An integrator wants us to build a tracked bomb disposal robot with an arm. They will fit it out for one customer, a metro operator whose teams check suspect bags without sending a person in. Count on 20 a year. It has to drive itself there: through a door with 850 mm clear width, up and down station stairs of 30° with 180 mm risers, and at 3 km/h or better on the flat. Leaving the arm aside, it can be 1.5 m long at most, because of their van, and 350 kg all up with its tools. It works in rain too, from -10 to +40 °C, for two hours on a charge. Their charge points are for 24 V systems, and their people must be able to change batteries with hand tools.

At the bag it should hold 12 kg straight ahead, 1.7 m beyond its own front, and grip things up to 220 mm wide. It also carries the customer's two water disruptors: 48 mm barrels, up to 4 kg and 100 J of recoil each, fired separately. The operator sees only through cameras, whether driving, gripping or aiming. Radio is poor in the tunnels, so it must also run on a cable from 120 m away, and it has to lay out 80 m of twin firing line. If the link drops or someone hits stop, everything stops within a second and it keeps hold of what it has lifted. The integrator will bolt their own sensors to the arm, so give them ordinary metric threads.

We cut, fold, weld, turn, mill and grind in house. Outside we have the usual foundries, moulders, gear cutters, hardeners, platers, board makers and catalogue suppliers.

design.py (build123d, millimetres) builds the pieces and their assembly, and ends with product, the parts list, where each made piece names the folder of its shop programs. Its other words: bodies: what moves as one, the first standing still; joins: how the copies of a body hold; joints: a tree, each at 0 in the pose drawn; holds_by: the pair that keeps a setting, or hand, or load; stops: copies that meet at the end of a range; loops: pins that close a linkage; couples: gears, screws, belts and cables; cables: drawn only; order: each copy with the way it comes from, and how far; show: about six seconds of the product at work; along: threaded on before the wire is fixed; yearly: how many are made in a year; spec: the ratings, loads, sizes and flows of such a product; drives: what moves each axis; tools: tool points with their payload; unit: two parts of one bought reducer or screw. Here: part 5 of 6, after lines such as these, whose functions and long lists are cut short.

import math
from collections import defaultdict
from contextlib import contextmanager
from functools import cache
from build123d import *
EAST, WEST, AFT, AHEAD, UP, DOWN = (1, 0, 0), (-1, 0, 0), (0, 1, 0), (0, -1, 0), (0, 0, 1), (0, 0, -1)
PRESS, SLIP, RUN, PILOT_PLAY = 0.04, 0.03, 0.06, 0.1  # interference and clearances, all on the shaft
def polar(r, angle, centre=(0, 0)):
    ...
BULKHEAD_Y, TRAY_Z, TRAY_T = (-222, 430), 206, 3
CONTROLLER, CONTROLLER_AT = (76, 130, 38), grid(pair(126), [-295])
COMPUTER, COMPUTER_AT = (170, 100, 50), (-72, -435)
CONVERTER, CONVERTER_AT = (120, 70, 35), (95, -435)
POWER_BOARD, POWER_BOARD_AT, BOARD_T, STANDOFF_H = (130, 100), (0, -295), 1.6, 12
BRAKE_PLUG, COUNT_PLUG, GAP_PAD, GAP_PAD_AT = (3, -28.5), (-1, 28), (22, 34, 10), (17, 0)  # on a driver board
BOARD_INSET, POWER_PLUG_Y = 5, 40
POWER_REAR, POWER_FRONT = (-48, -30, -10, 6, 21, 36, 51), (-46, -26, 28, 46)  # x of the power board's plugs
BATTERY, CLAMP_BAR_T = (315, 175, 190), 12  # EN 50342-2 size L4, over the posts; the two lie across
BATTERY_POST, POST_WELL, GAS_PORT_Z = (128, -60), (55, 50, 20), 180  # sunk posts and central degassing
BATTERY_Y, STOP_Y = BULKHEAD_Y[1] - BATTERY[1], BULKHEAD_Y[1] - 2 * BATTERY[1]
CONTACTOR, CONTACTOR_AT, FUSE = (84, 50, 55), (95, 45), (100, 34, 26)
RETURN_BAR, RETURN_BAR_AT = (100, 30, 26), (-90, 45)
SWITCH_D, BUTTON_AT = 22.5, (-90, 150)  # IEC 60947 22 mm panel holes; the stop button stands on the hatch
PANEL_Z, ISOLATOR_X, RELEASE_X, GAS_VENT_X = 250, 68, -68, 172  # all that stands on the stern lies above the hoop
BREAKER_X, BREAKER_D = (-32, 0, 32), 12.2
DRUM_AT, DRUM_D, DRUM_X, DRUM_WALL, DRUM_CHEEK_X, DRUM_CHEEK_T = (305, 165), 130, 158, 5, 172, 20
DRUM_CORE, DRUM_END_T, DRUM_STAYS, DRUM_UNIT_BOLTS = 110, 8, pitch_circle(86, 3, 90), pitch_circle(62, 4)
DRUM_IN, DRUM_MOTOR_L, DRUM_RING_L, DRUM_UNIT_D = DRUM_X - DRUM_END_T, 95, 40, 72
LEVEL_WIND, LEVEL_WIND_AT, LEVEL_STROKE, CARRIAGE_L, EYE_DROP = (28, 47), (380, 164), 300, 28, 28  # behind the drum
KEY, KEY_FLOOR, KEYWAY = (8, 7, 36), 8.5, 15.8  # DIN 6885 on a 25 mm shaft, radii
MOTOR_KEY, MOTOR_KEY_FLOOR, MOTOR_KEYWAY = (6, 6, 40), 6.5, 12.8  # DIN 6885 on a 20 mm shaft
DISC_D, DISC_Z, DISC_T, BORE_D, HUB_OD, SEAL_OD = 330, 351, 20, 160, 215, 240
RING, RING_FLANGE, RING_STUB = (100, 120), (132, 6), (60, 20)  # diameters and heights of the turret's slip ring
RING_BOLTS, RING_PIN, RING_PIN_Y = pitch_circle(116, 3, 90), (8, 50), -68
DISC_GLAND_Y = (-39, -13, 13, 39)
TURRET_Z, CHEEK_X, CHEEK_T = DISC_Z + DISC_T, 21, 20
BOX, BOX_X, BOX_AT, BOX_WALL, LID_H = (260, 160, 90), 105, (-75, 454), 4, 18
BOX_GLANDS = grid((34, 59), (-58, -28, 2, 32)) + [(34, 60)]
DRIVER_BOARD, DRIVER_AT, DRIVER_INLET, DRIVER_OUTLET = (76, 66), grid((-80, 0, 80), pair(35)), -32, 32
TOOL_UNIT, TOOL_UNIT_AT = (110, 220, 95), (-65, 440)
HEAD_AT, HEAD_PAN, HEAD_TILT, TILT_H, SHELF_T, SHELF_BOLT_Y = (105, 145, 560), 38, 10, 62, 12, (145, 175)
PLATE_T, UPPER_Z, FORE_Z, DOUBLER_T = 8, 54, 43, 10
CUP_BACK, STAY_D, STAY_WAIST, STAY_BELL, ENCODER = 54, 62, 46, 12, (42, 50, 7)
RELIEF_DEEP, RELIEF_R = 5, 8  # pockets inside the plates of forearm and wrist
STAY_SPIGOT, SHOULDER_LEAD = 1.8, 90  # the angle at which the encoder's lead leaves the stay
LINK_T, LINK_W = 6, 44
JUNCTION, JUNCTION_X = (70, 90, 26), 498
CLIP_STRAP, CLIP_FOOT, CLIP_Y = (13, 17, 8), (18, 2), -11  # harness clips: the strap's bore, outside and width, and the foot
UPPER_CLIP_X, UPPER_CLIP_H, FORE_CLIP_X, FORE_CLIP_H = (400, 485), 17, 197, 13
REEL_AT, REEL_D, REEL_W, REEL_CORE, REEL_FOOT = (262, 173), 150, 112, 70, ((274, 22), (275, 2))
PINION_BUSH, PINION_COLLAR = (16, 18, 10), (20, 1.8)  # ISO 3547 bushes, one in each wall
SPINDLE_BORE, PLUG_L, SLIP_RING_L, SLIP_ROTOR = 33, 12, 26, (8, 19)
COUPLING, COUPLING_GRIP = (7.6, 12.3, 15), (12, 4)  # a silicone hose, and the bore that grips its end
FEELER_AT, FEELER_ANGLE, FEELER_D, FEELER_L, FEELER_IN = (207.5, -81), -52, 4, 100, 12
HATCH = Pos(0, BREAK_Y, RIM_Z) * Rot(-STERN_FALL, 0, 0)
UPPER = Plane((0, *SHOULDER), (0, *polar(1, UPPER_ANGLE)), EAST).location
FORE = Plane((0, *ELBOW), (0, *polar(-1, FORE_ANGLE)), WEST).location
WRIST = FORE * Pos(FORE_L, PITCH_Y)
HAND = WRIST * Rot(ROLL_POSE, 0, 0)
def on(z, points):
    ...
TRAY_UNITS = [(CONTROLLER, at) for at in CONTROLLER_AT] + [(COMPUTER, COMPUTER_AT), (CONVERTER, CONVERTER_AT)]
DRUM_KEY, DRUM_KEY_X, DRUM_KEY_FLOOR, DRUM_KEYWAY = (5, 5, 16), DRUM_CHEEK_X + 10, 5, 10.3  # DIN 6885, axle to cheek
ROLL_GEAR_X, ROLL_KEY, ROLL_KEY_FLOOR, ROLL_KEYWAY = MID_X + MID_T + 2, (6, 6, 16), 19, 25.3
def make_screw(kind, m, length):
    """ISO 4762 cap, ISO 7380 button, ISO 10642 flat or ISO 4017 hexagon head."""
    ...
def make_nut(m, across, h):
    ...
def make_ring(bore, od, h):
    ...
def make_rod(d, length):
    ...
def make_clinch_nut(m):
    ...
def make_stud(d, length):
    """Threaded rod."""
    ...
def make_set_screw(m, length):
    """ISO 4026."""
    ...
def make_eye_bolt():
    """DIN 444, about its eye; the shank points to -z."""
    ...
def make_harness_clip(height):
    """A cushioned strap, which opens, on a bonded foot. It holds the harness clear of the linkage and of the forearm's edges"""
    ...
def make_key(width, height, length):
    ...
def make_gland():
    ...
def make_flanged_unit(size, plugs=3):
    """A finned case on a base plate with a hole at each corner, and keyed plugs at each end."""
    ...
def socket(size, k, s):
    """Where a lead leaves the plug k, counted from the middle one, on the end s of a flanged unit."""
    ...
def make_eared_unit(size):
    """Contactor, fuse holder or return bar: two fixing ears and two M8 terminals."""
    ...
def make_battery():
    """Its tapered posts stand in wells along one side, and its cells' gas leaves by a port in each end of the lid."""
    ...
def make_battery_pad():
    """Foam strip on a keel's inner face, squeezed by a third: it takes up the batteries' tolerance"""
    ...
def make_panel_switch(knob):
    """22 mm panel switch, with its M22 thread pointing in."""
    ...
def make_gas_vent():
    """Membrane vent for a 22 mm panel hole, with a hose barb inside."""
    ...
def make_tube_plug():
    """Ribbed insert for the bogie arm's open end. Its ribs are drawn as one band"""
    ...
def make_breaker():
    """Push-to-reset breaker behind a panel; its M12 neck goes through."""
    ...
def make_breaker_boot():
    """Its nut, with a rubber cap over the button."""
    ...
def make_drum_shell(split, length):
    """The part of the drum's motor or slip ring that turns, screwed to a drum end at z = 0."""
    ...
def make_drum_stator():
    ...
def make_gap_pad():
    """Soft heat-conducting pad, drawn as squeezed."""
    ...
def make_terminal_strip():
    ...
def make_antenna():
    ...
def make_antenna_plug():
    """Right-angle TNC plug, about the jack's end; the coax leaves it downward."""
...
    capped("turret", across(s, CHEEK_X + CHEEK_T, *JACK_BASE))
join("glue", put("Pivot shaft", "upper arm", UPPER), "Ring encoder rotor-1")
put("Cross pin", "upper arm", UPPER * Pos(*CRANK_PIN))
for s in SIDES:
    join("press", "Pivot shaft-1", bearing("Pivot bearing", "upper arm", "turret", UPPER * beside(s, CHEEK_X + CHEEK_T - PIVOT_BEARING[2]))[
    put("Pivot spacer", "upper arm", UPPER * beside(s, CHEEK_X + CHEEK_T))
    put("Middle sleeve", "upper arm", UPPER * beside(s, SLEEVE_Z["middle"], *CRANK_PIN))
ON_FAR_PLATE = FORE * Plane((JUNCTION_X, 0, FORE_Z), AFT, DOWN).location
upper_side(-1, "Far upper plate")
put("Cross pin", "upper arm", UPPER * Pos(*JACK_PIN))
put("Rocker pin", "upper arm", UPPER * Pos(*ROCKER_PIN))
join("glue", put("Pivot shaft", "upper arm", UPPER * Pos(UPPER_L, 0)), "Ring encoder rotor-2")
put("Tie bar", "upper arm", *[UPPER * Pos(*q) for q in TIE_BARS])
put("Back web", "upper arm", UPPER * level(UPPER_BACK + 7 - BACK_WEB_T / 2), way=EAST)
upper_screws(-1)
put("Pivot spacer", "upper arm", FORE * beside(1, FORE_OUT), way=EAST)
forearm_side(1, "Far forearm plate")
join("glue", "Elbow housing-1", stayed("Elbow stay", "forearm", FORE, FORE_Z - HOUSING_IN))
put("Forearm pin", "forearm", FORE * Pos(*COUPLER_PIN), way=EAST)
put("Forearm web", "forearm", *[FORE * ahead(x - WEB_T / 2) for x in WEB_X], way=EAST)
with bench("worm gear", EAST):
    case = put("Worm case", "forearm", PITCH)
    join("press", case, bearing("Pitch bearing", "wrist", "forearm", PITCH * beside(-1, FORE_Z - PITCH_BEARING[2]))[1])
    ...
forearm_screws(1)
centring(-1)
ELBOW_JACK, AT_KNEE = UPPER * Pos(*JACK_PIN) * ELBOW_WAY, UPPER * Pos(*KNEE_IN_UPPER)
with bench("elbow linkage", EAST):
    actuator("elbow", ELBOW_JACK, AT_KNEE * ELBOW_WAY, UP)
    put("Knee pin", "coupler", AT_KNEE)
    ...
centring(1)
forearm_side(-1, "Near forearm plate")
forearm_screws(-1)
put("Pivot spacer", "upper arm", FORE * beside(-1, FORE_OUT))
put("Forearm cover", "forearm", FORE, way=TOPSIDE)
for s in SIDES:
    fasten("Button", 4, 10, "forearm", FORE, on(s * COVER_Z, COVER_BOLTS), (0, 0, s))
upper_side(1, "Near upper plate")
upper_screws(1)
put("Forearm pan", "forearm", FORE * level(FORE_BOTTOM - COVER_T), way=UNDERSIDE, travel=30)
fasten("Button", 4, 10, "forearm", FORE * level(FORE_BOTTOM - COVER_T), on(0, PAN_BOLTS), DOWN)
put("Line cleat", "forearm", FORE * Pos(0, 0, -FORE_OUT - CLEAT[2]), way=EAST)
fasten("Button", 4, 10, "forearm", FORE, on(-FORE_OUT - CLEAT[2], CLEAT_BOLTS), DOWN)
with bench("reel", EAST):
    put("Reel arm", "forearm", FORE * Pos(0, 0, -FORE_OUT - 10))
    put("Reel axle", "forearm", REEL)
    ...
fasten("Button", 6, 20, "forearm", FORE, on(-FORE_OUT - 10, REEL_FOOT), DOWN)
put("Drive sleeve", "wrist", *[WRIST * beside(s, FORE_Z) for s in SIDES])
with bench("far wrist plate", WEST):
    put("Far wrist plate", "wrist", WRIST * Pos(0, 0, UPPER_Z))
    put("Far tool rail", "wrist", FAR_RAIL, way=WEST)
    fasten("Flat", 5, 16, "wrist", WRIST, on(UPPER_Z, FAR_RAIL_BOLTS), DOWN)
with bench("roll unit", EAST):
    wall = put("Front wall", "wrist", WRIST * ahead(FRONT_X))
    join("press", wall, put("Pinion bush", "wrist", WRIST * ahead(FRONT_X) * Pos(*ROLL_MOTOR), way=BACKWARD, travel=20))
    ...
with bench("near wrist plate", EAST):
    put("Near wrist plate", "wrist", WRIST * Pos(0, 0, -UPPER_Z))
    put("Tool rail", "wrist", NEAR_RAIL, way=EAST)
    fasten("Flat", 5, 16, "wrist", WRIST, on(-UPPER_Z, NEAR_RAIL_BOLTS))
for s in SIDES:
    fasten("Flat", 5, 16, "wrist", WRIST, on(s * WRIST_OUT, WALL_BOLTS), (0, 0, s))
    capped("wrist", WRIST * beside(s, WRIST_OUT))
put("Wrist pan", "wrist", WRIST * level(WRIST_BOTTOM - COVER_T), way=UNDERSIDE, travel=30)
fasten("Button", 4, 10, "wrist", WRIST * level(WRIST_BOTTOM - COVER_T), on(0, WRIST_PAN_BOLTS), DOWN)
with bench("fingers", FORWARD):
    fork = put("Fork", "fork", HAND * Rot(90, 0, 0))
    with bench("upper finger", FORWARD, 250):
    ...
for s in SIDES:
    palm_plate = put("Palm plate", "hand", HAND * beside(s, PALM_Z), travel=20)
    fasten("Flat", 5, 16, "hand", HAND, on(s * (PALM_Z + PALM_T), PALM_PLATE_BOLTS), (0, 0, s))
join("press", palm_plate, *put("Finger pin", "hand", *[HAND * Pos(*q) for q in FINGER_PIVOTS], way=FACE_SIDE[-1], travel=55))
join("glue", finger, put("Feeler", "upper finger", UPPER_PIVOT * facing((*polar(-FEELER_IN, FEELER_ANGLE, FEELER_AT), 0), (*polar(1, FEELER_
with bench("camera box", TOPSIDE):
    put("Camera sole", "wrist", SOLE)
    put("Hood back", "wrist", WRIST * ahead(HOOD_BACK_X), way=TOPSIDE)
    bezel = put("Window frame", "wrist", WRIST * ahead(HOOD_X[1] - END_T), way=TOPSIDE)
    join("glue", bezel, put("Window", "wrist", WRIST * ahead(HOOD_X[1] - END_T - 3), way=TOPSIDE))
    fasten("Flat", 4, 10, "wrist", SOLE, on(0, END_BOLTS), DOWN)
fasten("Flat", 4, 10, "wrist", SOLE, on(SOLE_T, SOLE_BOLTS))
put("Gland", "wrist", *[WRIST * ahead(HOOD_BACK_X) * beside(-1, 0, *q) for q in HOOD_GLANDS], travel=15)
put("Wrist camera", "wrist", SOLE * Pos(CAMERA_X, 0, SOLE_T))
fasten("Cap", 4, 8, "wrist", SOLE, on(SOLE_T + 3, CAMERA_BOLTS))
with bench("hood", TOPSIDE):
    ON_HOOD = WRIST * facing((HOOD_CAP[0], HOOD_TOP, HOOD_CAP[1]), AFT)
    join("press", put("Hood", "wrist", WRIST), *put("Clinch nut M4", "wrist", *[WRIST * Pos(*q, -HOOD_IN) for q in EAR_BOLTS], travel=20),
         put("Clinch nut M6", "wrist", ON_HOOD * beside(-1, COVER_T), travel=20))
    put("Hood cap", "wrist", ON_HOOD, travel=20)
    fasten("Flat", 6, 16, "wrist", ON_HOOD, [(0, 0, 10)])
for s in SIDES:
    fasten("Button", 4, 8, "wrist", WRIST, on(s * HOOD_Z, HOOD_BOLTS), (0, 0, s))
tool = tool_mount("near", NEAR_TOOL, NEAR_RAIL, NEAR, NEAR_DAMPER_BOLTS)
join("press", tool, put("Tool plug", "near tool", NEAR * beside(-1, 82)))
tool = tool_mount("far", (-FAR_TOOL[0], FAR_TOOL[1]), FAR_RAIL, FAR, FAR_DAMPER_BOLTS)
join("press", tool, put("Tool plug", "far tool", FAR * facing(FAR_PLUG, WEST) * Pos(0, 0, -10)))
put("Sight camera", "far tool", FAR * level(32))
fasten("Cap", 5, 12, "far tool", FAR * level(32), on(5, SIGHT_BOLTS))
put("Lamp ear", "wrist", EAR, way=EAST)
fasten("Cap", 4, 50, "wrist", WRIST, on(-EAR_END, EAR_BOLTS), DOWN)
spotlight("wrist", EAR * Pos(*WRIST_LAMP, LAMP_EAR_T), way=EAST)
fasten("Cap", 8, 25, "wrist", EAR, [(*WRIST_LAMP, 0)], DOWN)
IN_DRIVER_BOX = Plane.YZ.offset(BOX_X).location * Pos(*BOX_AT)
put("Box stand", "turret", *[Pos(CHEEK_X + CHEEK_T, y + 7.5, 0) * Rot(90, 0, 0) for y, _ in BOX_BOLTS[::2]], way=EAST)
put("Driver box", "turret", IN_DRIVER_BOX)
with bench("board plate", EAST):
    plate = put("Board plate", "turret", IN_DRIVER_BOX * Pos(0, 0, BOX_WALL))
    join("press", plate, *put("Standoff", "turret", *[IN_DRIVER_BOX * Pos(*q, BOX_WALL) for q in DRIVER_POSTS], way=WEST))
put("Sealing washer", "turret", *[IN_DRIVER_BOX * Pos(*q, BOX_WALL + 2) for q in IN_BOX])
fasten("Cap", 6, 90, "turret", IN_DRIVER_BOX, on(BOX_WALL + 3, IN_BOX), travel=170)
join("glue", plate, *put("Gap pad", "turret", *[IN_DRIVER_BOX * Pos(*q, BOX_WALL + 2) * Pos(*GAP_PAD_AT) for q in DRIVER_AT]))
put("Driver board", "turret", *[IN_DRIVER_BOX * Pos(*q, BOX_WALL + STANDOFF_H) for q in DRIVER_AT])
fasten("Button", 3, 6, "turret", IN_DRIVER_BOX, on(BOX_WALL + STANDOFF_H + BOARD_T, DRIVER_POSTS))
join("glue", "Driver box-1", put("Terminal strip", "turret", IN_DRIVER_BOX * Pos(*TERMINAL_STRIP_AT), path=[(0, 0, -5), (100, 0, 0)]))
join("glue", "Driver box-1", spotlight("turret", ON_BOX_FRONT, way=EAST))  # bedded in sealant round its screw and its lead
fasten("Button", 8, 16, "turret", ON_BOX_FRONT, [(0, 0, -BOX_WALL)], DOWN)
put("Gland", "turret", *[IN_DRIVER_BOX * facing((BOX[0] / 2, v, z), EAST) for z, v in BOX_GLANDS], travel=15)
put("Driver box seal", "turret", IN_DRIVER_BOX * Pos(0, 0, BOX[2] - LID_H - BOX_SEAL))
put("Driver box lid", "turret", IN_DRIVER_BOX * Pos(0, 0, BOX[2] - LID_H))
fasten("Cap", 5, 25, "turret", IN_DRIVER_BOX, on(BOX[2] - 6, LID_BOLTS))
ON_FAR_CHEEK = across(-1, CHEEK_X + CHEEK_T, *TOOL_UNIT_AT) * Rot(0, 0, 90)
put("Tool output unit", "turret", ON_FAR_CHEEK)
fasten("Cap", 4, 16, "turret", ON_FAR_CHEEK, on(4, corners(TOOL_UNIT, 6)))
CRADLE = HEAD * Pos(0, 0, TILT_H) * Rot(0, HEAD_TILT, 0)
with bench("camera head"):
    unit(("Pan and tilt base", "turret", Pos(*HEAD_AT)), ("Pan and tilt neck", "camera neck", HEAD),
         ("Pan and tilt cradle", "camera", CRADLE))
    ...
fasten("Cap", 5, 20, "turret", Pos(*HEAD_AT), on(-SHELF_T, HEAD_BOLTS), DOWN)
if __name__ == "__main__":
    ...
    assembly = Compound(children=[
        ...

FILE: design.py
        *[at * make_tube_plug() for at in places["Tube plug"]],  # Tube plug
        *[at * make_ring(25.03, 28, LINK_T) for at in places["Link bush"]],  # Link bush
        *[at * make_ring(*PINION_BUSH) for at in places["Pinion bush"]],  # Pinion bush
        *[at * make_key(*KEY) for at in places["Key 8x7x36"]],  # Key 8x7x36
        *[at * make_key(*MOTOR_KEY) for at in places["Key 6x6x40"]],  # Key 6x6x40
        *[at * make_key(*ROLL_KEY) for at in places["Key 6x6x16"]],  # Key 6x6x16
        *[at * make_key(*DRUM_KEY) for at in places["Key 5x5x16"]],  # Key 5x5x16
        *[at * make_eye_bolt() for at in places["Eye bolt"]],  # Eye bolt
        *[at * make_ring(5, 8, 26) for at in places["Finger tie"]],  # Finger tie
        *[at * make_rod(*RING_PIN) for at in places["Torque pin"]],  # Torque pin
        *[at * make_nut(10, 16, 5) for at in places["Jack nut"]],  # Jack nut
        *[at * make_nut(22, 27, 5) for at in places["Switch nut"]],  # Switch nut
        *[at * make_lock_nut() for at in places["Lock nut"]],  # Lock nut
        *[at * make_stud(10, 30) for at in places["Mast stud"]],  # Mast stud
        *[at * make_stud(8, 25) for at in places["Prop stud"]],  # Prop stud
        *[at * make_set_screw(4, 4) for at in places["Set screw M4x4"]],  # Set screw M4x4
        *[at * make_set_screw(6, 5) for at in places["Set screw M6x5"]],  # Set screw M6x5
        *[at * make_clinch_nut(4) for at in places["Clinch nut M4"]],  # Clinch nut M4
        *[at * make_clinch_nut(6) for at in places["Clinch nut M6"]],  # Clinch nut M6
        *[at * make_rod(5, 16) for at in places["Clinch stud"]],  # Clinch stud
        *[at * make_nut(5, 8, 4.7) for at in places["Nut M5"]],  # Nut M5
        *[at * make_ring(3, 4.2, STANDOFF_H) for at in places["Standoff"]],  # Standoff
        *[at * make_gland() for at in places["Gland"]],  # Gland
        *[at * make_drag_washer() for at in places["Reel drag washer"]],  # Reel drag washer
        *[at * make_ring(REEL_CORE, REEL_D - 12, REEL_W - 12) for at in places["Reel line"]],  # Reel line
        *[at * make_ring(DRUM_CORE, DRUM_D, 2 * DRUM_X) for at in places["Tether"]],  # Tether
        *[at * make_drum_stator() for at in places["Drum motor stator"]],  # Drum motor stator
        *[at * make_drum_shell(50, DRUM_MOTOR_L) for at in places["Drum motor rotor"]],  # Drum motor rotor
        *[at * make_ring(25 + SLIP, 40, DRUM_RING_L - 2) for at in places["Drum slip ring inner"]],  # Drum slip ring inner
        *[at * make_drum_shell(40, DRUM_RING_L) for at in places["Drum slip ring outer"]],  # Drum slip ring outer
        *[at * make_level_wind() for at in places["Level wind"]],  # Level wind
        *[at * make_level_carriage() for at in places["Level wind carriage"]],  # Level wind carriage
        *[at * make_battery() for at in places["Battery"]],  # Battery
        *[at * make_battery_pad() for at in places["Battery pad"]],  # Battery pad
        *[at * make_eared_unit(CONTACTOR) for at in places["Contactor"]],  # Contactor
        *[at * make_eared_unit(FUSE) for at in places["Main fuse"]],  # Main fuse
        *[at * make_eared_unit(RETURN_BAR) for at in places["Return bar"]],  # Return bar
        *[at * make_panel_switch(34) for at in places["Isolator"]],  # Isolator
        *[at * make_panel_switch(44) for at in places["Stop button"]],  # Stop button
        *[at * make_panel_switch(30) for at in places["Slew release"]],  # Slew release
        *[at * make_gas_vent() for at in places["Battery vent"]],  # Battery vent
        *[at * make_breaker() for at in places["Arm breaker"]],  # Arm breaker
        *[at * make_breaker() for at in places["Standing breaker"]],  # Standing breaker
        *[at * make_breaker() for at in places["Stop breaker"]],  # Stop breaker
        *[at * make_breaker_boot() for at in places["Breaker boot"]],  # Breaker boot
        *[at * make_flanged_unit(CONTROLLER) for at in places["Track controller"]],  # Track controller
        *[at * make_flanged_unit(COMPUTER, 7) for at in places["Computer and radio"]],  # Computer and radio
        *[at * make_flanged_unit(CONVERTER) for at in places["Converter"]],  # Converter
        *[at * make_flanged_unit(TOOL_UNIT) for at in places["Tool output unit"]],  # Tool output unit
        *[at * make_antenna() for at in places["Antenna"]],  # Antenna
        *[at * make_antenna_plug() for at in places["Antenna plug"]],  # Antenna plug
        *[at * make_track_gearbox() for at in places["Track gearbox"]],  # Track gearbox
        *[at * make_track_output() for at in places["Track gearbox output"]],  # Track gearbox output
        *[at * make_motor(90, TRACK_MOTOR_Y[1] - TRACK_MOTOR_Y[0]) for at in places["Track motor"]],  # Track motor
        *[at * make_tail(76, TRACK_MOTOR_Y[2] - TRACK_MOTOR_Y[1]) for at in places["Track brake and encoder"]],  # Track brake and encoder
        *[at * make_slew_gearbox() for at in places["Slew gearbox"]],  # Slew gearbox
        *[at * make_slew_output() for at in places["Slew output"]],  # Slew output
        *[at * make_motor(62, 110) for at in places["Slew motor"]],  # Slew motor
        *[at * make_tail(58, 45) for at in places["Slew brake and encoder"]],  # Slew brake and encoder
        *[at * make_motor(58, 36) for at in places["Slew output encoder"]],  # Slew output encoder
        *[at * make_ring_housing() for at in places["Turret slip ring housing"]],  # Turret slip ring housing
        *[at * make_ring_core() for at in places["Turret slip ring core"]],  # Turret slip ring core
        *[at * make_jack_case() for at in places["Shoulder actuator case"]],  # Shoulder actuator case
        *[at * make_jack_case() for at in places["Elbow actuator case"]],  # Elbow actuator case
        *[at * make_jack_rod() for at in places["Actuator rod"]],  # Actuator rod
        *[at * make_motor(56, JACK_MOTOR_L) for at in places["Actuator motor"]],  # Actuator motor
        *[at * make_tail(52, 42) for at in places["Actuator brake and encoder"]],  # Actuator brake and encoder
        *[at * make_ring(ENCODER[0], ENCODER[1] - 0.05, ENCODER[2]) for at in places["Ring encoder stator"]],  # Ring encoder stator
        *[at * make_ring(35.08, ENCODER[0], ENCODER[2]) for at in places["Ring encoder rotor"]],  # Ring encoder rotor
        *[at * make_pitch_gearbox() for at in places["Pitch gearbox"]],  # Pitch gearbox
        *[at * make_pitch_output() for at in places["Pitch output"]],  # Pitch output
        *[at * make_motor(40, 75) for at in places["Pitch motor"]],  # Pitch motor
        *[at * make_tail(40, 55) for at in places["Pitch brake and encoder"]],  # Pitch brake and encoder
        *[at * make_roll_gearbox() for at in places["Roll gearbox"]],  # Roll gearbox
        *[at * make_roll_output() for at in places["Roll output"]],  # Roll output
        *[at * make_motor(35, 60) for at in places["Roll motor"]],  # Roll motor
        *[at * make_tail(34, 25) for at in places["Roll brake and encoder"]],  # Roll brake and encoder
        *[at * make_grip_motor() for at in places["Grip motor"]],  # Grip motor
        *[at * make_rod(12, 76) for at in places["Grip screw"]],  # Grip screw
        *[at * make_grip_nut() for at in places["Grip nut"]],  # Grip nut
        *[at * make_slip_stator() for at in places["Slip ring stator"]],  # Slip ring stator
        *[at * make_rod(*SLIP_ROTOR) for at in places["Slip ring rotor"]],  # Slip ring rotor
        *[at * make_ring(*COUPLING) for at in places["Slip ring coupling"]],  # Slip ring coupling
        *[at * make_driver_box() for at in places["Driver box"]],  # Driver box
        *[at * make_driver_box_seal() for at in places["Driver box seal"]],  # Driver box seal
        *[at * make_driver_box_lid() for at in places["Driver box lid"]],  # Driver box lid
        *[at * make_ring(6.2, 11, 1) for at in places["Sealing washer"]],  # Sealing washer
        *[at * make_gap_pad() for at in places["Gap pad"]],  # Gap pad
        *[at * make_terminal_strip() for at in places["Terminal strip"]],  # Terminal strip
        *[at * make_harness_clip(UPPER_CLIP_H) for at in places["Harness clip"]],  # Harness clip
        *[at * make_harness_clip(FORE_CLIP_H) for at in places["Low harness clip"]],  # Low harness clip
        *[at * make_lamp() for at in places["Spotlight"]],  # Spotlight
        *[at * make_stud(44, 3) for at in places["Spotlight lens"]],  # Spotlight lens
        *[at * make_port() for at in places["Panel socket"]],  # Panel socket
        *[at * make_breather() for at in places["Breather"]],  # Breather
        *[at * make_flanged_unit(JUNCTION) for at in places["Junction box"]],  # Junction box
        *[at * make_rod(FEELER_D - 0.1, FEELER_L) for at in places["Feeler"]],  # Feeler
        *[at * make_rod(16, 30) for at in places["Tool plug"]],  # Tool plug
        *[at * make_head_base() for at in places["Pan and tilt base"]],  # Pan and tilt base
        *[at * make_head_neck() for at in places["Pan and tilt neck"]],  # Pan and tilt neck
        *[at * make_head_cradle() for at in places["Pan and tilt cradle"]],  # Pan and tilt cradle
        *[at * make_head_camera() for at in places["Turret camera"]],  # Turret camera
        *[at * make_head_lamp() for at in places["Camera lamp"]],  # Camera lamp
        *[at * make_wrist_camera() for at in places["Wrist camera"]],  # Wrist camera
        *[at * make_sight() for at in places["Sight camera"]],  # Sight camera
        *[at * make_window() for at in places["Window"]],  # Window
        *[at * make_near_tool() for at in places["Near tool"]],  # Near tool
        *[at * make_far_tool() for at in places["Far tool"]],  # Far tool
        *[at * make_damper() for at in places["Recoil damper"]],  # Recoil damper
        *[at * make_damper_rod() for at in places["Recoil damper rod"]],  # Recoil damper rod
        *[at * make_guide_rail() for at in places["Guide rail"]],  # Guide rail
        *[at * make_guide_block() for at in places["Guide block"]],  # Guide block
        *[at * make_screw("Button", 3, 6) for at in places["Button screw M3x6"]],  # Button screw M3x6
        *[at * make_screw("Button", 4, 8) for at in places["Button screw M4x8"]],  # Button screw M4x8
        *[at * make_screw("Button", 4, 10) for at in places["Button screw M4x10"]],  # Button screw M4x10
        *[at * make_screw("Button", 6, 12) for at in places["Button screw M6x12"]],  # Button screw M6x12
        *[at * make_screw("Button", 6, 16) for at in places["Button screw M6x16"]],  # Button screw M6x16
        *[at * make_screw("Button", 6, 20) for at in places["Button screw M6x20"]],  # Button screw M6x20
        *[at * make_screw("Button", 6, 25) for at in places["Button screw M6x25"]],  # Button screw M6x25
        *[at * make_screw("Button", 8, 16) for at in places["Button screw M8x16"]],  # Button screw M8x16
        *[at * make_screw("Button", 8, 30) for at in places["Button screw M8x30"]],  # Button screw M8x30
        *[at * make_screw("Button", 10, 40) for at in places["Button screw M10x40"]],  # Button screw M10x40
        *[at * make_screw("Cap", 3, 8) for at in places["Cap screw M3x8"]],  # Cap screw M3x8
        *[at * make_screw("Cap", 3, 12) for at in places["Cap screw M3x12"]],  # Cap screw M3x12
        *[at * make_screw("Cap", 4, 8) for at in places["Cap screw M4x8"]],  # Cap screw M4x8
        *[at * make_screw("Cap", 4, 10) for at in places["Cap screw M4x10"]],  # Cap screw M4x10
        *[at * make_screw("Cap", 4, 12) for at in places["Cap screw M4x12"]],  # Cap screw M4x12
        *[at * make_screw("Cap", 4, 16) for at in places["Cap screw M4x16"]],  # Cap screw M4x16
        *[at * make_screw("Cap", 4, 50) for at in places["Cap screw M4x50"]],  # Cap screw M4x50
        *[at * make_screw("Cap", 5, 12) for at in places["Cap screw M5x12"]],  # Cap screw M5x12
        *[at * make_screw("Cap", 5, 16) for at in places["Cap screw M5x16"]],  # Cap screw M5x16
        *[at * make_screw("Cap", 5, 20) for at in places["Cap screw M5x20"]],  # Cap screw M5x20
        *[at * make_screw("Cap", 5, 25) for at in places["Cap screw M5x25"]],  # Cap screw M5x25
        *[at * make_screw("Cap", 5, 45) for at in places["Cap screw M5x45"]],  # Cap screw M5x45
        *[at * make_screw("Cap", 6, 30) for at in places["Cap screw M6x30"]],  # Cap screw M6x30
        *[at * make_screw("Cap", 6, 40) for at in places["Cap screw M6x40"]],  # Cap screw M6x40
        *[at * make_screw("Cap", 6, 50) for at in places["Cap screw M6x50"]],  # Cap screw M6x50
        *[at * make_screw("Cap", 6, 90) for at in places["Cap screw M6x90"]],  # Cap screw M6x90
        *[at * make_screw("Cap", 8, 25) for at in places["Cap screw M8x25"]],  # Cap screw M8x25
        *[at * make_screw("Cap", 8, 35) for at in places["Cap screw M8x35"]],  # Cap screw M8x35
        *[at * make_screw("Cap", 8, 80) for at in places["Cap screw M8x80"]],  # Cap screw M8x80
        *[at * make_screw("Cap", 8, 90) for at in places["Cap screw M8x90"]],  # Cap screw M8x90
        *[at * make_screw("Cap", 8, 200) for at in places["Cap screw M8x200"]],  # Cap screw M8x200
        *[at * make_screw("Cap", 10, 25) for at in places["Cap screw M10x25"]],  # Cap screw M10x25
        *[at * make_screw("Flat", 3, 20) for at in places["Flat screw M3x20"]],  # Flat screw M3x20
        *[at * make_screw("Flat", 4, 10) for at in places["Flat screw M4x10"]],  # Flat screw M4x10
        *[at * make_screw("Flat", 4, 12) for at in places["Flat screw M4x12"]],  # Flat screw M4x12
        *[at * make_screw("Flat", 4, 25) for at in places["Flat screw M4x25"]],  # Flat screw M4x25
        *[at * make_screw("Flat", 5, 8) for at in places["Flat screw M5x8"]],  # Flat screw M5x8
        *[at * make_screw("Flat", 5, 16) for at in places["Flat screw M5x16"]],  # Flat screw M5x16
        *[at * make_screw("Flat", 5, 25) for at in places["Flat screw M5x25"]],  # Flat screw M5x25
        *[at * make_screw("Flat", 5, 30) for at in places["Flat screw M5x30"]],  # Flat screw M5x30
        *[at * make_screw("Flat", 6, 16) for at in places["Flat screw M6x16"]],  # Flat screw M6x16
        *[at * make_screw("Flat", 6, 20) for at in places["Flat screw M6x20"]],  # Flat screw M6x20
        *[at * make_screw("Flat", 6, 25) for at in places["Flat screw M6x25"]],  # Flat screw M6x25
        *[at * make_screw("Flat", 6, 35) for at in places["Flat screw M6x35"]],  # Flat screw M6x35
        *[at * make_screw("Flat", 8, 20) for at in places["Flat screw M8x20"]],  # Flat screw M8x20
        *[at * make_screw("Flat", 8, 25) for at in places["Flat screw M8x25"]],  # Flat screw M8x25
        *[at * make_screw("Flat", 8, 30) for at in places["Flat screw M8x30"]],  # Flat screw M8x30
        *[at * make_screw("Flat", 8, 35) for at in places["Flat screw M8x35"]],  # Flat screw M8x35
        *[at * make_screw("Flat", 10, 20) for at in places["Flat screw M10x20"]],  # Flat screw M10x20
        *[at * make_screw("Hex", 10, 70) for at in places["Hex screw M10x70"]],  # Hex screw M10x70
    ])

STEEL, STRONG, SHAFT, ALLOY = "mild steel S235", "structural steel S355", "steel C45", "alloy steel 42CrMo4"
ALU, STRONG_ALU, SHEET = "aluminium 6061-T6", "aluminium 7075-T6", "aluminium 5052-H32"
RACE_STEEL = "bearing steel 100Cr6"
STAINLESS, BRONZE, ACETAL, GASKET = "stainless steel 303", "phosphor bronze", "acetal (POM)", "rubber EPDM"
YELLOW, BLACK, SLATE, GREY = "#f5b200 paint", "#1b2030 paint", "#38435e paint", "#c9cbd6 paint"
BOX_GREY, GUNMETAL, BRIGHT, STEELY, ZINC = "#bfc3d1 paint", "#4a4c55 paint", "aluminium", "stainless steel", "zinc steel"
OILED, WHITE, DARK, RUBBER, BOARD = "blackened steel", "#ece9e2 plastic", "black plastic", "#45484c rubber", "#1f6b3a plastic"
TRACK_DRIVE = "bevel planetary gearbox 28:1 with brushless motor 24 V 1200 W, 5 Nm brake and encoder"
SLEW_DRIVE = ("planetary and worm gearbox 300:1 with DC motor 24 V 150 W, brake and encoder, slip clutch with cable release, "
              "and an absolute multi-turn encoder with two limit switches on the output shaft")
ACTUATOR = "ball screw actuator 16 kN (20 kN peak), 230 stroke, 16:1, 4 lead, DC motor 24 V 300 W, brake and end switches"
PITCH_DRIVE = "planetary gearbox 36:1 with DC motor 24 V 90 W, brake and multi-turn encoder"
ROLL_DRIVE = "planetary gearbox 111:1 with DC motor 24 V 60 W, brake and encoder"
GRIP_DRIVE = "lead screw Tr12x3 with nut, planetary gearbox 33:1 and DC motor 24 V 50 W"
PAN_TILT, RING_ENCODER = "pan and tilt head with two servos, 12 V 10 W, and a spring-applied brake on the tilt", "absolute ring encoder, 35 bore, 5 V, SSI"
TAPER, SLEWING = "sealed tapered roller bearing 32007, 35x62x18", "sealed four-point slewing ring bearing 160x300x34, with spigot"
ENCLOSURE = "die-cast enclosure 260x160x90 IP66"
DRUM_DRIVE = "hollow-shaft hub motor 24 V 40 W with gearbox, 2 Nm, torque controller, CAN and a spring-applied brake that slips at 3 Nm"
DRUM_RING, LINEAR_GUIDE = "through-bore slip ring, 25 bore, 4 ways for data", "sealed miniature linear guide 15x350 with two short blocks"
TURRET_RING = "flanged slip ring 100x140 with leads: 2 ways of 30 A, 4 of 20 A, 8 of 5 A, 16 for signals and CAN, 3 for video"
LEVEL_AXIS = "sealed linear axis 28x47, 300 stroke, with servo 24 V 10 W, end switches, CAN and a ceramic guide eye"
RECOIL_DAMPER = "damped gas spring 30x140, 90 stroke, 80 N, for 100 J of recoil"
PITCHES = {3: 0.5, 4: 0.7, 5: 0.8, 6: 1, 8: 1.25, 10: 1.5}
STANDARDS = {"Cap": "ISO4762", "Button": "ISO7380", "Flat": "ISO10642", "Hex": "ISO4017", "Set": "ISO4026"}


def made(folder, material, finish, **more):
    return {"folder": folder, "material": material, "finish": finish, **more}


def bought(name, finish, material, grams, **more):
    return {"bought": name, "finish": finish, "material": material, "grams": grams, **more}


def tapped(d, mouth, inward, depth, pitch=None):
    return {"male": False, "d": d, "pitch": pitch or PITCHES[d], "from": mouth, "to": [a + depth * b for a, b in zip(mouth, inward)]}


def spot(frame, *point):
    return [round(v, 4) for v in (frame * Pos(*point)).position]


def hinge(name, on_body, moves, at, axis=EAST, **more):
    return {"name": name, "type": "hinge", "on": on_body, "moves": moves, "at": at, "axis": axis, **more}


def driven(joint, fixed, moving, rated, peak, speed, brake=True):
    return {"joint": joint, "by": [fixed, moving], "rated": rated, "peak": peak, "speed": speed, "brake": brake}


PANEL_THREAD = {**tapped(22, (0, 0, 0), DOWN, 14, 1.5), "male": True}
BREAKER_THREAD = {**tapped(12, (0, 0, 0), UP, 11, 1), "male": True}

DRUM_THREADS = [tapped(5, q, UP, 12) for q in on(0, DRUM_UNIT_BOLTS)]
BOX_THREADS = ([tapped(5, q, DOWN, 14) for q in on(BOX[2] - LID_H - BOX_SEAL, LID_BOLTS)]
               + [tapped(16, (BOX[0] / 2, v, z), WEST, BOX_WALL, 1.5) for z, v in BOX_GLANDS])
HAND_ACROSS = way_of(HAND)


def leg(body, frame, *points):
    return [(body, (frame * Pos(*q)).position) for q in points]


def cable(d, *legs, finish="black rubber"):
    """A cable through the points of its legs; it runs straight into its two ends."""
    points = [q for one in legs for q in one]
    steps = [b - a for (_, a), (_, b) in zip(points, points[1:])]
    ways = [w.normalized() for w in (steps[0], *[a / a.dot(a) + b / b.dot(b) for a, b in zip(steps, steps[1:])], steps[-1])]
    return {"d": d, "finish": finish,
            "through": [[body, [round(v, 2) for v in at], [round(v, 3) for v in way]] for (body, at), way in zip(points, ways)]}


def in_hull(*points):
    return leg("hull", HERE, *points)


def on_turret(*points):
    return leg("turret", HERE, *points)


def plugged(body, frame, size, k, s):
    """The last 15 mm before a plug of a flanged unit."""
    x, y, z = socket(size, k, s)
    return leg(body, frame, (x, y + 15 * s, z), (x, y, z))


def in_tray(unit_number, k, s):
    size, at = TRAY_UNITS[unit_number]
    return plugged("hull", Pos(*at, TRAY_TOP), size, k, s)


def from_box(gland, *inside):
    """From a driver board's terminal out through a gland at the rear of the box."""
    x, z = BOX_X + BOX_GLANDS[gland][0], BOX_AT[1] + BOX_GLANDS[gland][1]
    return on_turret(*inside, (x, 38, z), (x, 50, z), (x, 80, z), (x, 86, z))


def up_the_arm(x, z, y):
    """Forward between the cheeks at x, round the shoulder's stay, and up the upper arm at (y, z)."""
    return (on_turret((x, -30, 464 + y), (x, -230, 452 + y), (x, -318, 482 + y / 2))
            + leg("upper arm", UPPER, (-41, 4, x), (-10, 39, x), (32, 28, x), (66, -4 + y, 0.5 * z), (130, -6 + y, 0.9 * z)))


def round_the_elbow(z, y, waist=0.3, lane=(0, 0)):
    """On through the upper arm's clips, round the waist of the elbow's stay and past the linkage; lane is its place in the clips."""
    s, up, out = math.copysign(1, z), CLIP_Y + lane[0], lane[1]
    upper, fore = s * (UPPER_Z - UPPER_CLIP_H + out), -s * (FORE_Z + RELIEF_DEEP - FORE_CLIP_H + out)
    return (leg("upper arm", UPPER, *[(x, up, upper) for x in UPPER_CLIP_X], (570, -6 + y, 0.9 * z), (640, -26 + y, 0.55 * z), (700, -31 + y, waist * z))
            + leg("forearm", FORE, (-31 + y, 12, -waist * z), (4, 33 - y, -waist * z), (47, 14 + y, -0.5 * z), (105, -8 + y, -0.9 * z),
                  (FORE_CLIP_X, up, fore), (270, -8 + y, -0.95 * z), (345, y, -0.3 * z), (400, y, -0.15 * z)))


def wrist_loop(z, shift):
    """Over the pitch motor, out of the forearm's tip, and once round above the pitch axis into the camera box."""
    return (leg("forearm", FORE, (700, 30, z), (815, 24, z), (868, 35, z), (890, 74, z))
            + leg("wrist", WRIST, *[(x + shift, y - shift, w + shift) for x, y, w in
                                    ((-22, 96, -26), (32, 84, -44), (48, 74, -88), (8, 92, -118), (-16, 136, -92),
                                     (0, 146, -52), (44, 112, -31))]))


def on_board(x, end=1):
    """The plug at x along the power board's rear or front edge."""
    return x, POWER_BOARD_AT[1] + end * (POWER_PLUG_Y + 3), POWER_TOP


def through_disc(gland):
    """From the top of the slip ring, which turns with the disc, out through a gland."""
    return on_turret(*[(0, DISC_GLAND_Y[gland], z) for z in (DISC_Z, TURRET_Z + 12, TURRET_Z + 26)])


def under_ring(x, y):
    """Up into the slip ring's standing core."""
    return in_hull(*[(x, y, DISC_Z - RING[1] - RING_STUB[1] - drop) for drop in (25, 0)])


def beside_batteries(x, z):
    """Forward along a side of the hull, outside the tie screws."""
    return in_hull(*[(x, y, z) for y in (BULKHEAD_Y[1], BATTERY_Y, STOP_Y + 30)])


def off_post(battery, s, *points):
    """From the plus (1) or minus (-1) post of a battery."""
    return leg("hull", battery, (s * BATTERY_POST[0], BATTERY_POST[1], BATTERY[2] - 2)) + in_hull(*points)


def gas_port(battery, s):
    return leg("hull", battery, (s * BATTERY[0] / 2, 0, GAS_PORT_Z))


BOARD_TOP, CHAIN = BOX_WALL + STANDOFF_H + BOARD_T + 10, [(u + DRIVER_INLET, v) for u, v in (DRIVER_AT[k] for k in (4, 2, 0, 1, 3, 5))]
POWER_TOP, RED, LIGHT = TRAY_Z + STANDOFF_H + BOARD_T + 10, "#b3231b rubber", "#e6e2da rubber"

INLET_X, FEED_X, TRUNK_X, TOOL_X, BRAKES_X, COIL_X, BUTTON_X = POWER_REAR
COMPUTER_X, SIGNALS_X, TRACK_STOP_X, CONVERTER_X = POWER_FRONT

# Rails. Two batteries in series give 24 V (80 Ah), through the 200 A fuse and the isolator. From there:
#   the contactor feeds the two track controllers (57 A each, 90 A peak). Three breakers in the stern, reset from
#   outside, guard every thinner wire; each has its lead to the power board. All returns meet on the return bar:
#   arm, 25 A: two relays in series, then the turret's power trunk (the controller slows the joints to keep it under
#     22 A) and, behind a self-resetting fuse, the tool supply (2 A);
#   standing, 15 A: computer and radio, converter, and, by a third relay and on through the computer, the drum's motor
#     and the level wind (2.5 A);
#   stop, 8 A: the button and the computer's watchdog relay in series. Behind them lies the brake rail: the coils of
#     contactor and relays, the drum's brake, the track controllers' stop inputs, and a core of the power trunk to the
#     driver boards.
#   12 V, 12 A from the converter goes through the computer's video switch into the signal trunk, with CAN and three
#     video lines. That ends on the driver box's terminal strip, which feeds the first driver board's CAN plug, the
#     lamp, the camera head's cable and the wrist's camera trunk. 5 V is made on each driver board.
#     A relay on the strip, its coil on the brake rail, feeds the head's servos and tilt brake; the cameras stay live.
# Stop: the button, or 0.45 s without a pulse, kills the brake rail. No motor can feed that rail back, so every
#   spring-applied brake sets and every bridge shuts off, even while the arm is lowering. Before it closes the relays
#   the computer starts one 0.45 s precharge, and reads the trunk, and the point between the relays for a welded contact.
#   At all other times open relays leave trunk and tool supply dead.
# The charger's lead joins behind the main fuse. Its own 15 A fuse in line and its return core aren't drawn
# Track motors with their brakes and encoders: one hybrid cable each from their controller; CAN from the computer.
# All that goes between hull and turret passes the turret's slip ring: the power trunk on its 30 A ways, the slew motor and
#   the 12 V on 20 A ways, brake rail, slew brake and tool supply on 5 A ways, and encoders, CAN, commands and video.
# The turret's CAN bus ends in 120 ohms at the computer's port, and at the last driver board, on which alone JP1 is bridged.
# Driver boards 1 to 6 (motor 15 A, 20 A peak; brake 0.5 A; two encoder inputs; CAN), each by one hybrid cable: turret,
#   shoulder, elbow, and, over the forearm's junction box, pitch, roll and grip. Grip passes the wrist's slip ring.
# The shoulder's ring encoder has its own lead; the elbow's joins at the junction box, and the turret's output encoder
#   at the slip ring. The tool output unit's lead brings it supply and commands; each tool has a line from a channel of its own.
# Where a cable starts on another, cores branch out of that one's sheath.
cables = [
    # batteries, fuse, isolator and contactor; what runs fore and aft lies beside the batteries, so that they lift out
    cable(9, off_post(FRONT_BATTERY, 1, (128, 124, 277), (128, 165, 284), (128, 345, 284), (128, 386, 277)), off_post(REAR_BATTERY, -1)),
    cable(9, off_post(REAR_BATTERY, 1, (-127, 388, 275), (-116, 352, 281), (-74, 322, 283), (-32, 294, 290), (-24, 259, 292)), finish=RED),
    cable(9, in_hull((24, 259, 292), (23, 295, 291), (8, 390, 282), (0, 452, 272), (4, 500, 259), (20, 536, 252), (50, 556, 250), (66, 575, 250)),
          finish=RED),
    cable(9, in_hull((78, 590, 250), (105, 587, 247), (150, 564, 232), (179, 512, 218)), beside_batteries(184, 214),
          in_hull((183, 50, 200), (181, 0, 178), (166, -30, 155), (138, -32, 141), (116, -10, 135), (111, 22, 134)), finish=RED),
    # the return lead is long enough for the front battery to slide aft under the hatch before it is unbolted
    cable(9, off_post(FRONT_BATTERY, -1, (-130, 91, 276), (-138, 50, 279), (-146, -5, 254), (-148, -62, 200), (-144, -68, 144), (-130, -26, 120),
                      (-116, 22, 130), (-114, 51, 134))),
    # the batteries' gas goes by hose from one lid through the other to the vent in the stern; the fourth port is plugged
    cable(6, gas_port(FRONT_BATTERY, -1), in_hull((-172, 177, 249), (-177, 205, 249), (-177, 305, 249), (-172, 333, 249)), gas_port(REAR_BATTERY, 1),
          finish=LIGHT),
    cable(6, gas_port(REAR_BATTERY, -1), in_hull((172, 352, 249), (177, 380, 249), (176, 500, 249), (GAS_VENT_X, 570, PANEL_Z), (GAS_VENT_X, 590, PANEL_Z)),
          finish=LIGHT),
    # track controllers: supply, return, motors and CAN
    cable(8, in_hull((77, 22, 132), (72, -6, 124), (40, -50, 84), (-15, -80, 75), (-74, -102, 84), (-122, -140, 146), (-126, -178, 218)), in_tray(0, 0, 1), finish=RED),
    cable(8, in_hull((81, 22, 136), (84, -8, 137), (104, -70, 156), (124, -135, 210), (126, -180, 227)), in_tray(1, 0, 1), finish=RED),
    cable(8, in_hull((-66, 51, 138), (-70, 25, 142), (-92, -50, 162), (-106, -125, 205), (-108, -180, 227)), in_tray(0, 1, 1)),
    cable(8, in_hull((-64, 51, 131), (-60, 24, 124), (-24, -8, 86), (50, -30, 82), (102, -90, 112), (108, -140, 185), (108, -184, 225)), in_tray(1, -1, 1)),
    *[cable(12, in_hull((s * 139, 485, 278), (s * 164, 467, 276), (s * 179, 420, 272), (s * 182, 350, 270)), beside_batteries(s * 183, 270)[1:],
            in_hull((s * 178, 10, 256), (s * 164, -90, 238), (s * 146, -170, 229)), in_tray(k, s, 1)) for k, s in enumerate((-1, 1))],
    cable(5, in_tray(2, -2, 1)[1:], in_tray(0, 1, -1)[1:]),
    cable(5, in_tray(0, 0, -1)[::-1], in_hull((-108, -384, 256), (-60, -372, 272), (60, -372, 272), (108, -386, 254)), in_tray(1, 0, -1)),
    cable(4, in_hull(on_board(TRACK_STOP_X, -1), (32, -350, 246), (56, -368, 250), (88, -384, 240), (104, -378, 230)), in_tray(1, -1, -1)[1:]),
    # breakers, and the power board's feeds and return
    cable(6, in_hull((ISOLATOR_X - 10, 592, PANEL_Z), (BREAKER_X[2] + 7.5, 592, PANEL_Z)), finish=RED),
    *[cable(6, in_hull((a + 7.5, 592, PANEL_Z), (b - 7.5, 592, PANEL_Z)), finish=RED) for a, b in zip(BREAKER_X, BREAKER_X[1:])],
    cable(6, in_hull((BREAKER_X[0], 580, 240), (-38, 562, 234), (-70, 548, 220), (-135, 538, 215), (-176, 498, 213)), beside_batteries(-184, 213),
          in_hull((-178, -20, 202), (-150, -100, 188), (-100, -156, 190), (-66, -200, 221), on_board(INLET_X)), finish=RED),
    *[cable(4, in_hull((x, 580, 244), (x - 4, 564, 242), (x - 34, 550, z + 12), (-135, 538, z + 3), (-176, 498, z + 1)), beside_batteries(-184, z),
            in_hull((-178, -20, z - 10), (-150, -100, z - 24), (-100, -152, z - 22), (-62 + u, -192, z + 10), (FEED_X + u - 8, -230, 238), on_board(FEED_X + u)), finish=RED)
      for x, z, u in ((BREAKER_X[1], 220, 0), (BREAKER_X[2], 226, 4))],
    cable(6, in_hull((-69, 51, 131), (-76, 26, 126), (-80, -50, 122), (-64, -140, 140), (-48, -190, 196), (-45, -222, 226), on_board(INLET_X + 4))),
    # the slew clutch's Bowden cable, with slack for the deck to swing up
    cable(5, in_hull((RELEASE_X - 10, 590, PANEL_Z), (-110, 588, 249), (-160, 560, 244), (-182, 500, 239)), beside_batteries(-185, 238),
          in_hull((-174, 56, 234), (-138, 22, 200), (-106, 0, 130), (-104, -46, 108), (-112, -82, 160), (-104, -88, 224)),
          leg("hull", SLEW_CASE * Pos(*RELEASE_BOSS), (-32, 0, 0), (-14, 0, 0))),
    # stop button; the contactor's coil and auxiliary contact; computer, watchdog signals and converter
    cable(5, leg("hull", HATCH * Pos(*BUTTON_AT), (0, -10, -14), (-4, -40, -15), (-40, -95, -22), (-68, -160, -34)),
          in_hull((-163, 100, 284), (-164, -20, 280), (-156, -150, 272), (-100, -228, 260), (0, -238, 246), (40, -234, 242), on_board(BUTTON_X))),
    cable(6, in_hull((95, 32, 152), (95, 4, 153), (92, -70, 170), (92, -140, 186), (84, -196, 226), (52, -226, 232), on_board(COIL_X))),
    cable(6, in_hull(on_board(COMPUTER_X, -1), (-50, -355, 232)), in_tray(2, 1, 1)),
    cable(5, in_hull(on_board(SIGNALS_X, -1), (-32, -355, 232)), in_tray(2, 2, 1)),
    cable(6, in_hull(on_board(CONVERTER_X, -1), (58, -358, 226)), in_tray(3, -1, 1)),
    cable(6, in_tray(3, -1, -1)[::-1], in_hull((62, -501, 229), (30, -503, 233), (-6, -502, 235)), in_tray(2, 3, -1)[1:]),
    # antenna, tether, level wind and charger
    cable(5, in_tray(2, 0, 1)[::-1], in_hull((-74, -335, 250), (-60, -270, 275), (60, -235, 280), (160, -150, 280), (170, 100, 285)),
          leg("hull", HATCH, (150, 40, -28), (134, 100, -24), (130, 125, 8), (130, 125, 52), (138, 165, 82), (160, 250, 70),
              (163, 370, 60), (170, 402, 84), (181, 404, 140), (181, 402, 230)), leg("hull", AERIAL, (0, 33, -40), (0, 33, -12))),
    cable(6, in_tray(2, -1, 1)[::-1], in_hull((-88, -352, 254), (-100, -310, 280), (-150, -240, 290), (-172, -170, 292), (-174, 120, 294)),
          leg("hull", HATCH, (-165, 20, -22), (-140, 50, -24), (-130, 69, -4), (-130, 70, 10))),
    cable(6, leg("hull", HATCH, (-130, 70, 48), (-132, 74, 70), (-156, 110, 88), (-200, 200, 100), (-228, 272, 136), (-220, 300, 160),
                 (-198, *DRUM_AT), (-180, *DRUM_AT), (-124, *DRUM_AT), (-110, *DRUM_AT), (-90, 312, 165), (-60, 329, 165), (30, 326, 165), (DRUM_IN - DRUM_MOTOR_L, 326, 165))),
    cable(3, leg("hull", HATCH, (-60, 329, 165), (-78, 326, 172), (-94, 318, 178), (DRUM_RING_L - DRUM_IN, 316, 178))),
    cable(3, leg("drum", HATCH, *[(DRUM_RING_L / 2 - DRUM_IN, DRUM_AT[0] + d / 2, DRUM_AT[1]) for d in (DRUM_UNIT_D, DRUM_CORE)])),
    cable(2.5, leg("level wind", HATCH, (0, *polar(DRUM_D / 2 + 1, -64, DRUM_AT))),
          leg("level wind", ON_LEVEL_WIND, (0, LEVEL_WIND[0] / 2 - 6, -EYE_DROP - 3.8), (0, LEVEL_WIND[0] / 2 + 5, -EYE_DROP - 3.8))),
    cable(4, leg("hull", HATCH, (-135, 70, 48), (-140, 74, 62), (-166, 108, 74), (-198, 200, 84), (-203, 330, 112), (-200, 408, 164), (-176, 440, 182)),
          leg("hull", ON_LEVEL_WIND * Pos(*LEVEL_WIND_PLUG), (-6, 27, 0), (0, 10, 0))),
    cable(6, in_hull((24, 251, 292), (27, 228, 292), (52, 211, 290), (80, 232, 288)),
          leg("hull", HATCH, (85, 60, -32), (85, 86, -22), (85, 94, -4), (85, 95, 10))),
    # to the slip ring, in loops that let the deck swing up: power trunk, brake rail, signal trunk and tool lead
    cable(10, in_hull(on_board(TRUNK_X), (-16, -222, 233), (-32, -191, 206), (-33, -184, 130), (-34, -120, 94), (-28, -30, 100), (-17, 4, 146)), under_ring(-16, 8)),
    cable(4, in_hull(on_board(BRAKES_X), (26, -234, 232), (50, -210, 216), (54, -184, 160), (40, -120, 106), (22, -24, 106), (15, 6, 146)), under_ring(14, 8)),
    cable(9, in_tray(2, 3, 1)[::-1], in_hull((-16, -340, 252), (-12, -285, 264), (-10, -222, 252), (-12, -195, 200), (-15, -186, 130), (-15, -130, 94), (-15, -52, 100),
                                             (-14, -16, 146)), under_ring(-14, -12)),
    cable(6, in_hull(on_board(TOOL_X), (5, -226, 229), (1, -200, 206), (0, -192, 130), (0, -140, 88), (0, -50, 92), (2, -20, 140)), under_ring(2, -18)),
    # the slew drive and its output encoder hang on the deck with the slip ring
    cable(8, leg("hull", SLEW_TAIL, (43, 0, 122), (62, 0, 122)), in_hull((26, 26, 166), (1, 22, 182)), under_ring(-4, 20)[1:]),
    cable(4, in_hull((0, -106, 170), (3, -80, 168), (13, -28, 168)), under_ring(16, -10)),
    # on from the slip ring: power trunk with the brake rail, slew drive, signal trunk and tool lead
    cable(10, through_disc(3), on_turret((6, 58, 428), (24, 92, 430), (52, 120, 421), (98, 144, 405), (137, 120, 397)),
          from_box(0, (135, -25, 417), (148, -12, 407), (148, 12, 399))[::-1]),
    cable(8, through_disc(2), on_turret((2, 34, 436), (10, 90, 452), (50, 122, 450), (106, 144, 433), (138, 116, 427)),
          from_box(1, (137.5, 31, 424.5))[::-1]),
    cable(9, through_disc(1), on_turret((4, 8, 440), (10, 75, 464), (48, 112, 468), (96, 142, 492), (134, 124, 512)),
          from_box(8, (149, 15, 521))[::-1]),
    cable(6, through_disc(0), on_turret((-8, -20, 422), (-15, 25, 420), (-17, 75, 420), (-50, 100, 424), (-84, 86, 424)),
          plugged("turret", ON_FAR_CHEEK, TOOL_UNIT, -1, 1)),
    cable(4, on_turret((150, -40, 516), (149, -40, 490), (142, -38, 450), (132, -19, 426))),
    # shoulder drive and encoder, turret camera and lamp
    cable(8, from_box(2, (136, -42, 488), (149, -22, 473), (147, 12, 459)), on_turret((140, 118, 468), (122, 106, 514), (100, 58, 574), (72, 10, 602), (62, -70, 604), (56, -122, 598),
                                                    (46, -146, 570), (38, -132, 542)),
          leg("shoulder case", SHOULDER_JACK, (295, -62, -35), (267, -58, -34))),
    cable(4, from_box(3, (132, -93, 517), (142, -80, 512), (146, -45, 500), (144, 10, 488)), on_turret((133, 108, 484), (90, 120, 478), (40, 105, 470), (0, 70, 470), (-15, -20, 472), (-16, -60, 473), (-17, -250, 478)),
          leg("turret", UPPER * beside(-1, CHEEK_X - 4.5) * Rot(0, 0, SHOULDER_LEAD), (50, 0, 0), (ENCODER[1] / 2, 0, 0))),
    cable(7, from_box(7, (160, -14, 516), (161, -9, 501), (163, 12, 489)), on_turret((165, 112, 500), (150, 105, 560), (105, 50, 592), (62, 30, 622)),
          leg("camera", CRADLE, (-178, -4, 10), (-182, 0, 80), (-152, 0, 113), (-124, 0, 114)), finish=LIGHT),
    # the pan and tilt head's lead hangs in a bight between cheek and box, for the whole pan
    cable(5, leg("turret", Pos(*HEAD_AT), (-12, -30, 12), (-18, -46, 10), (-26, -64, -12), (-32, -76, -48), (-40, -103, -68), (-50, -127, -44),
                 (-58, -123, 10), (-64, -106, 62), (-92, -93, 96)),
          leg("camera", CRADLE, (-158, 6, 20), (-162, 2, 64), (-142, 0, 85), (-124, 0, 86)), finish=LIGHT),
    cable(5, on_turret((160, -55, 522), (162, -85, 516), (164, -140, 462), (163, -180, 445), (163, -205, 444))),
    *[cable(7, leg("turret", IN_DRIVER_BOX, (*a, BOARD_TOP), ((a[0] + b[0]) / 2, (a[1] + b[1]) / 2, BOARD_TOP + 18), (*b, BOARD_TOP)))
      for a, b in zip(CHAIN, CHAIN[1:])],
    # the tails of each hybrid cable, to the plugs of brake and motor encoder; the elbow encoder's lead
    *[cable(3, leg("turret", IN_DRIVER_BOX, (u + DRIVER_OUTLET, v, BOARD_TOP + 4), (u + 20, v + 0.4 * y, BOARD_TOP + 16),
                   (u + x + 3, v + 0.9 * y, BOARD_TOP + 14), (u + x, v + y, BOARD_TOP - 3)))
      for u, v in DRIVER_AT for x, y in (BRAKE_PLUG, COUNT_PLUG)],
    cable(3, on_turret((164, 50, 426), (163, 20, 428), (160, -40, 434), (150, -85, 445), (130, -93.5, 447))),
    # elbow drive, and the two trunks to the forearm's junction box
    cable(8, from_box(4, (136, -43, 419), (156, -28, 410), (162, 5, 399)), on_turret((160, 130, 402), (115, 160, 412), (55, 125, 412), (16, 75, 425)),
          up_the_arm(14, 36, -12), leg("elbow case", ELBOW_JACK, (195, -58, 35), (247, -58, 34))),
    cable(10, from_box(5, (136, -123, 419), (155, -102, 422), (163, -55, 426)), on_turret((158, 135, 430), (112, 168, 438), (50, 125, 440), (8, 70, 445)),
          up_the_arm(4, 37, 0), round_the_elbow(37, 0),
          plugged("forearm", ON_FAR_PLATE, JUNCTION, 0, -1)),
    cable(8, from_box(6, (158, -30, 516), (160, -25, 486), (163, 2, 461)), on_turret((160, 135, 458), (110, 165, 462), (45, 120, 462), (-2, 65, 458)),
          up_the_arm(-8, -37, 0), round_the_elbow(-37, 0, lane=(2.2, 0)), plugged("forearm", ON_FAR_PLATE, JUNCTION, 1, -1)),
    cable(5, on_turret((136, -123, 489), (155, -104, 478), (164, -62, 440), (163, -20, 427))),
    cable(5, on_turret((135, 37, 489), (150, 22, 478), (157, 8, 450), (162, 22, 429), (164, 50, 426))),
    cable(4, leg("forearm", FORE, (25, 0, 26.5), (44, -2, 25.5), (75, -22, 30), (270, -24, 36), (355, -20, 16), (412, -18, 16)),
          plugged("forearm", ON_FAR_PLATE, JUNCTION, -1, -1)),
    # pitch, roll and grip drives; wrist camera, lamp and sight
    cable(7, plugged("forearm", ON_FAR_PLATE, JUNCTION, -1, 1)[::-1], leg("forearm", FORE, (590, -10, 12), (660, 0, 0)), leg("forearm", PITCH_MOTOR, (0, 0, 212), (0, 0, 192))),
    cable(10, plugged("forearm", ON_FAR_PLATE, JUNCTION, 0, 1)[::-1], leg("forearm", FORE, (592, 14, 4)), wrist_loop(-8, 0),
          leg("wrist", WRIST, (78, 101, -28), (96, 100, -28), (132, 100, -28), (140, 100, -28), (172, 88, -2), (190, 52, 33), (196, 0, 38), (190, -40, 24), (160, -47, 2), (133, -46, -8))),
    cable(8, plugged("forearm", ON_FAR_PLATE, JUNCTION, 1, 1)[::-1], leg("forearm", FORE, (592, 22, 17)), wrist_loop(10, 7)[:-1],
          leg("wrist", WRIST, (40, 120, 6), (74, 102, 26), (96, 100, 28), (136, 100, 28), (180, 98, 12), (218, 98, 0))),
    cable(5, leg("wrist", WRIST, (122, -38, -8), (122, -24, -5), (122, -11, -2))),
    # the grip motor's lead has a plug, and two turns of slack to reach it outside the spindle
    cable(2, leg("hand", HAND, (141, 0, 0), (147, 0, 0), (152.5, 1.5, -3), (154.5, 7.5, -5), *[(155 + k / 2.5, *polar(12, 60 * k)) for k in range(14)], (162, *polar(12, 110)))),
    cable(5, leg("wrist", WRIST, (218, 75, -15), (145, 75, -36), (92, 75, -36), (68, 90, -54), (78, 114, -90), (130, 124, -102), (156, 122, -100), (170, 110, -100))),
    cable(5, leg("wrist", WRIST, (218, 118, 15), (145, 127, 36), (92, 127, 36), (50, 136, 50), (-16, 150, 84)),
          leg("far tool", WRIST, (-10, 163, 120), (52, 164, 130), (80, 164, 130)), finish=LIGHT),
    # a line to each tool, with a bight on that tool's side for the whole pitch and the recoil; the near tool's lanyard
    cable(4, plugged("turret", ON_FAR_CHEEK, TOOL_UNIT, 1, 1)[::-1], on_turret((-70, 92, 460), (-30, 90, 462), (-10, 50, 462)),
          up_the_arm(-10, -38, -10), round_the_elbow(-38, -9, 0.07, (-3.6, 2.2)),
          leg("forearm", FORE, (500, -18, -12), (592, 0, -18), (700, 14, -22), (840, 20, -23), (870, 44, -22), (874, 88, -14), (890, 134, 28)),
          leg("wrist", WRIST, (-60, 150, 84), (-120, 160, 104), (-200, 138, 88)),
          leg("far tool", WRIST, (-262, 92, 92), (-242, 68, 112), (-170, 68, 117), (-150, 68, 117)), finish=LIGHT),
    cable(4, plugged("turret", ON_FAR_CHEEK, TOOL_UNIT, 0, 1)[::-1], on_turret((-70, 90, 442), (-30, 88, 446), (-14, 50, 451)),
          up_the_arm(-15, -33, -12), round_the_elbow(-33, -9, -0.07, (-3.6, -2.2)),
          leg("forearm", FORE, (500, -22, -18), (592, -2, -24), (700, 12, -28), (840, 18, -30), (872, 42, -30), (888, 76, -30)),
          leg("wrist", WRIST, (-20, 92, -42), (22, 80, -58), (30, 64, -90), (-10, 62, -108), (-70, 52, -100)),
          leg("near tool", WRIST, (-135, 50, -98), (-172, 46, -106), (-184, 26, -116), (-166, 10, -118), (-135, 10, -115), (-112, 10, -115)), finish=LIGHT),
    cable(3, leg("wrist", WRIST, (-120, -52, -150), (-104, -76, -150), (-59, -106, -150), (5, -130, -150), (96, -108, -156), (174, -62, -166)),
          leg("near tool", WRIST, (214, -30, -176), (228, -22, -172), (229, -22, -162))),
]

product = {
    "name": "Tracked bomb disposal robot",
    "yearly": 20,
    "pieces": {
        "Belly": made("belly", STEEL, YELLOW),
        "Hull side": made("hull_side", STEEL, YELLOW),
        "Stern side": made("stern_side", STEEL, YELLOW),
        "Bulkhead": made("bulkhead", STEEL, YELLOW),
        "Deck prop": made("deck_prop", STRONG, ZINC),
        "Keel": made("keel", STEEL, YELLOW),
        "Nut bar": made("nut_bar", STEEL, YELLOW),
        "Deck rim": made("deck_rim", STEEL, YELLOW),
        "Hatch rim": made("hatch_rim", STEEL, YELLOW),
        "Axle boss": made("axle_boss", STRONG, YELLOW),
        "Jack lug": made("jack_lug", STEEL, YELLOW),
        "Bogie arm": made("bogie_arm", STEEL, YELLOW),
        "Bogie leg": made("bogie_leg", STEEL, YELLOW),
        "Bogie stop": made("bogie_stop", STRONG, YELLOW),
        "Deck gasket": made("deck_gasket", GASKET, RUBBER),
        "Hatch gasket": made("hatch_gasket", GASKET, RUBBER),
        "Gasket stop": made("gasket_stop", STAINLESS, STEELY),
        "Deck": made("deck", ALU, YELLOW),
        "Hatch": made("hatch", ALU, YELLOW),
        "Battery clamp": made("battery_clamp", ALU, BRIGHT),
        "Battery stop": made("battery_stop", SHEET, BRIGHT),
        "Tray": made("tray", SHEET, BRIGHT),
        "Power board": made("power_board", "FR4", BOARD),
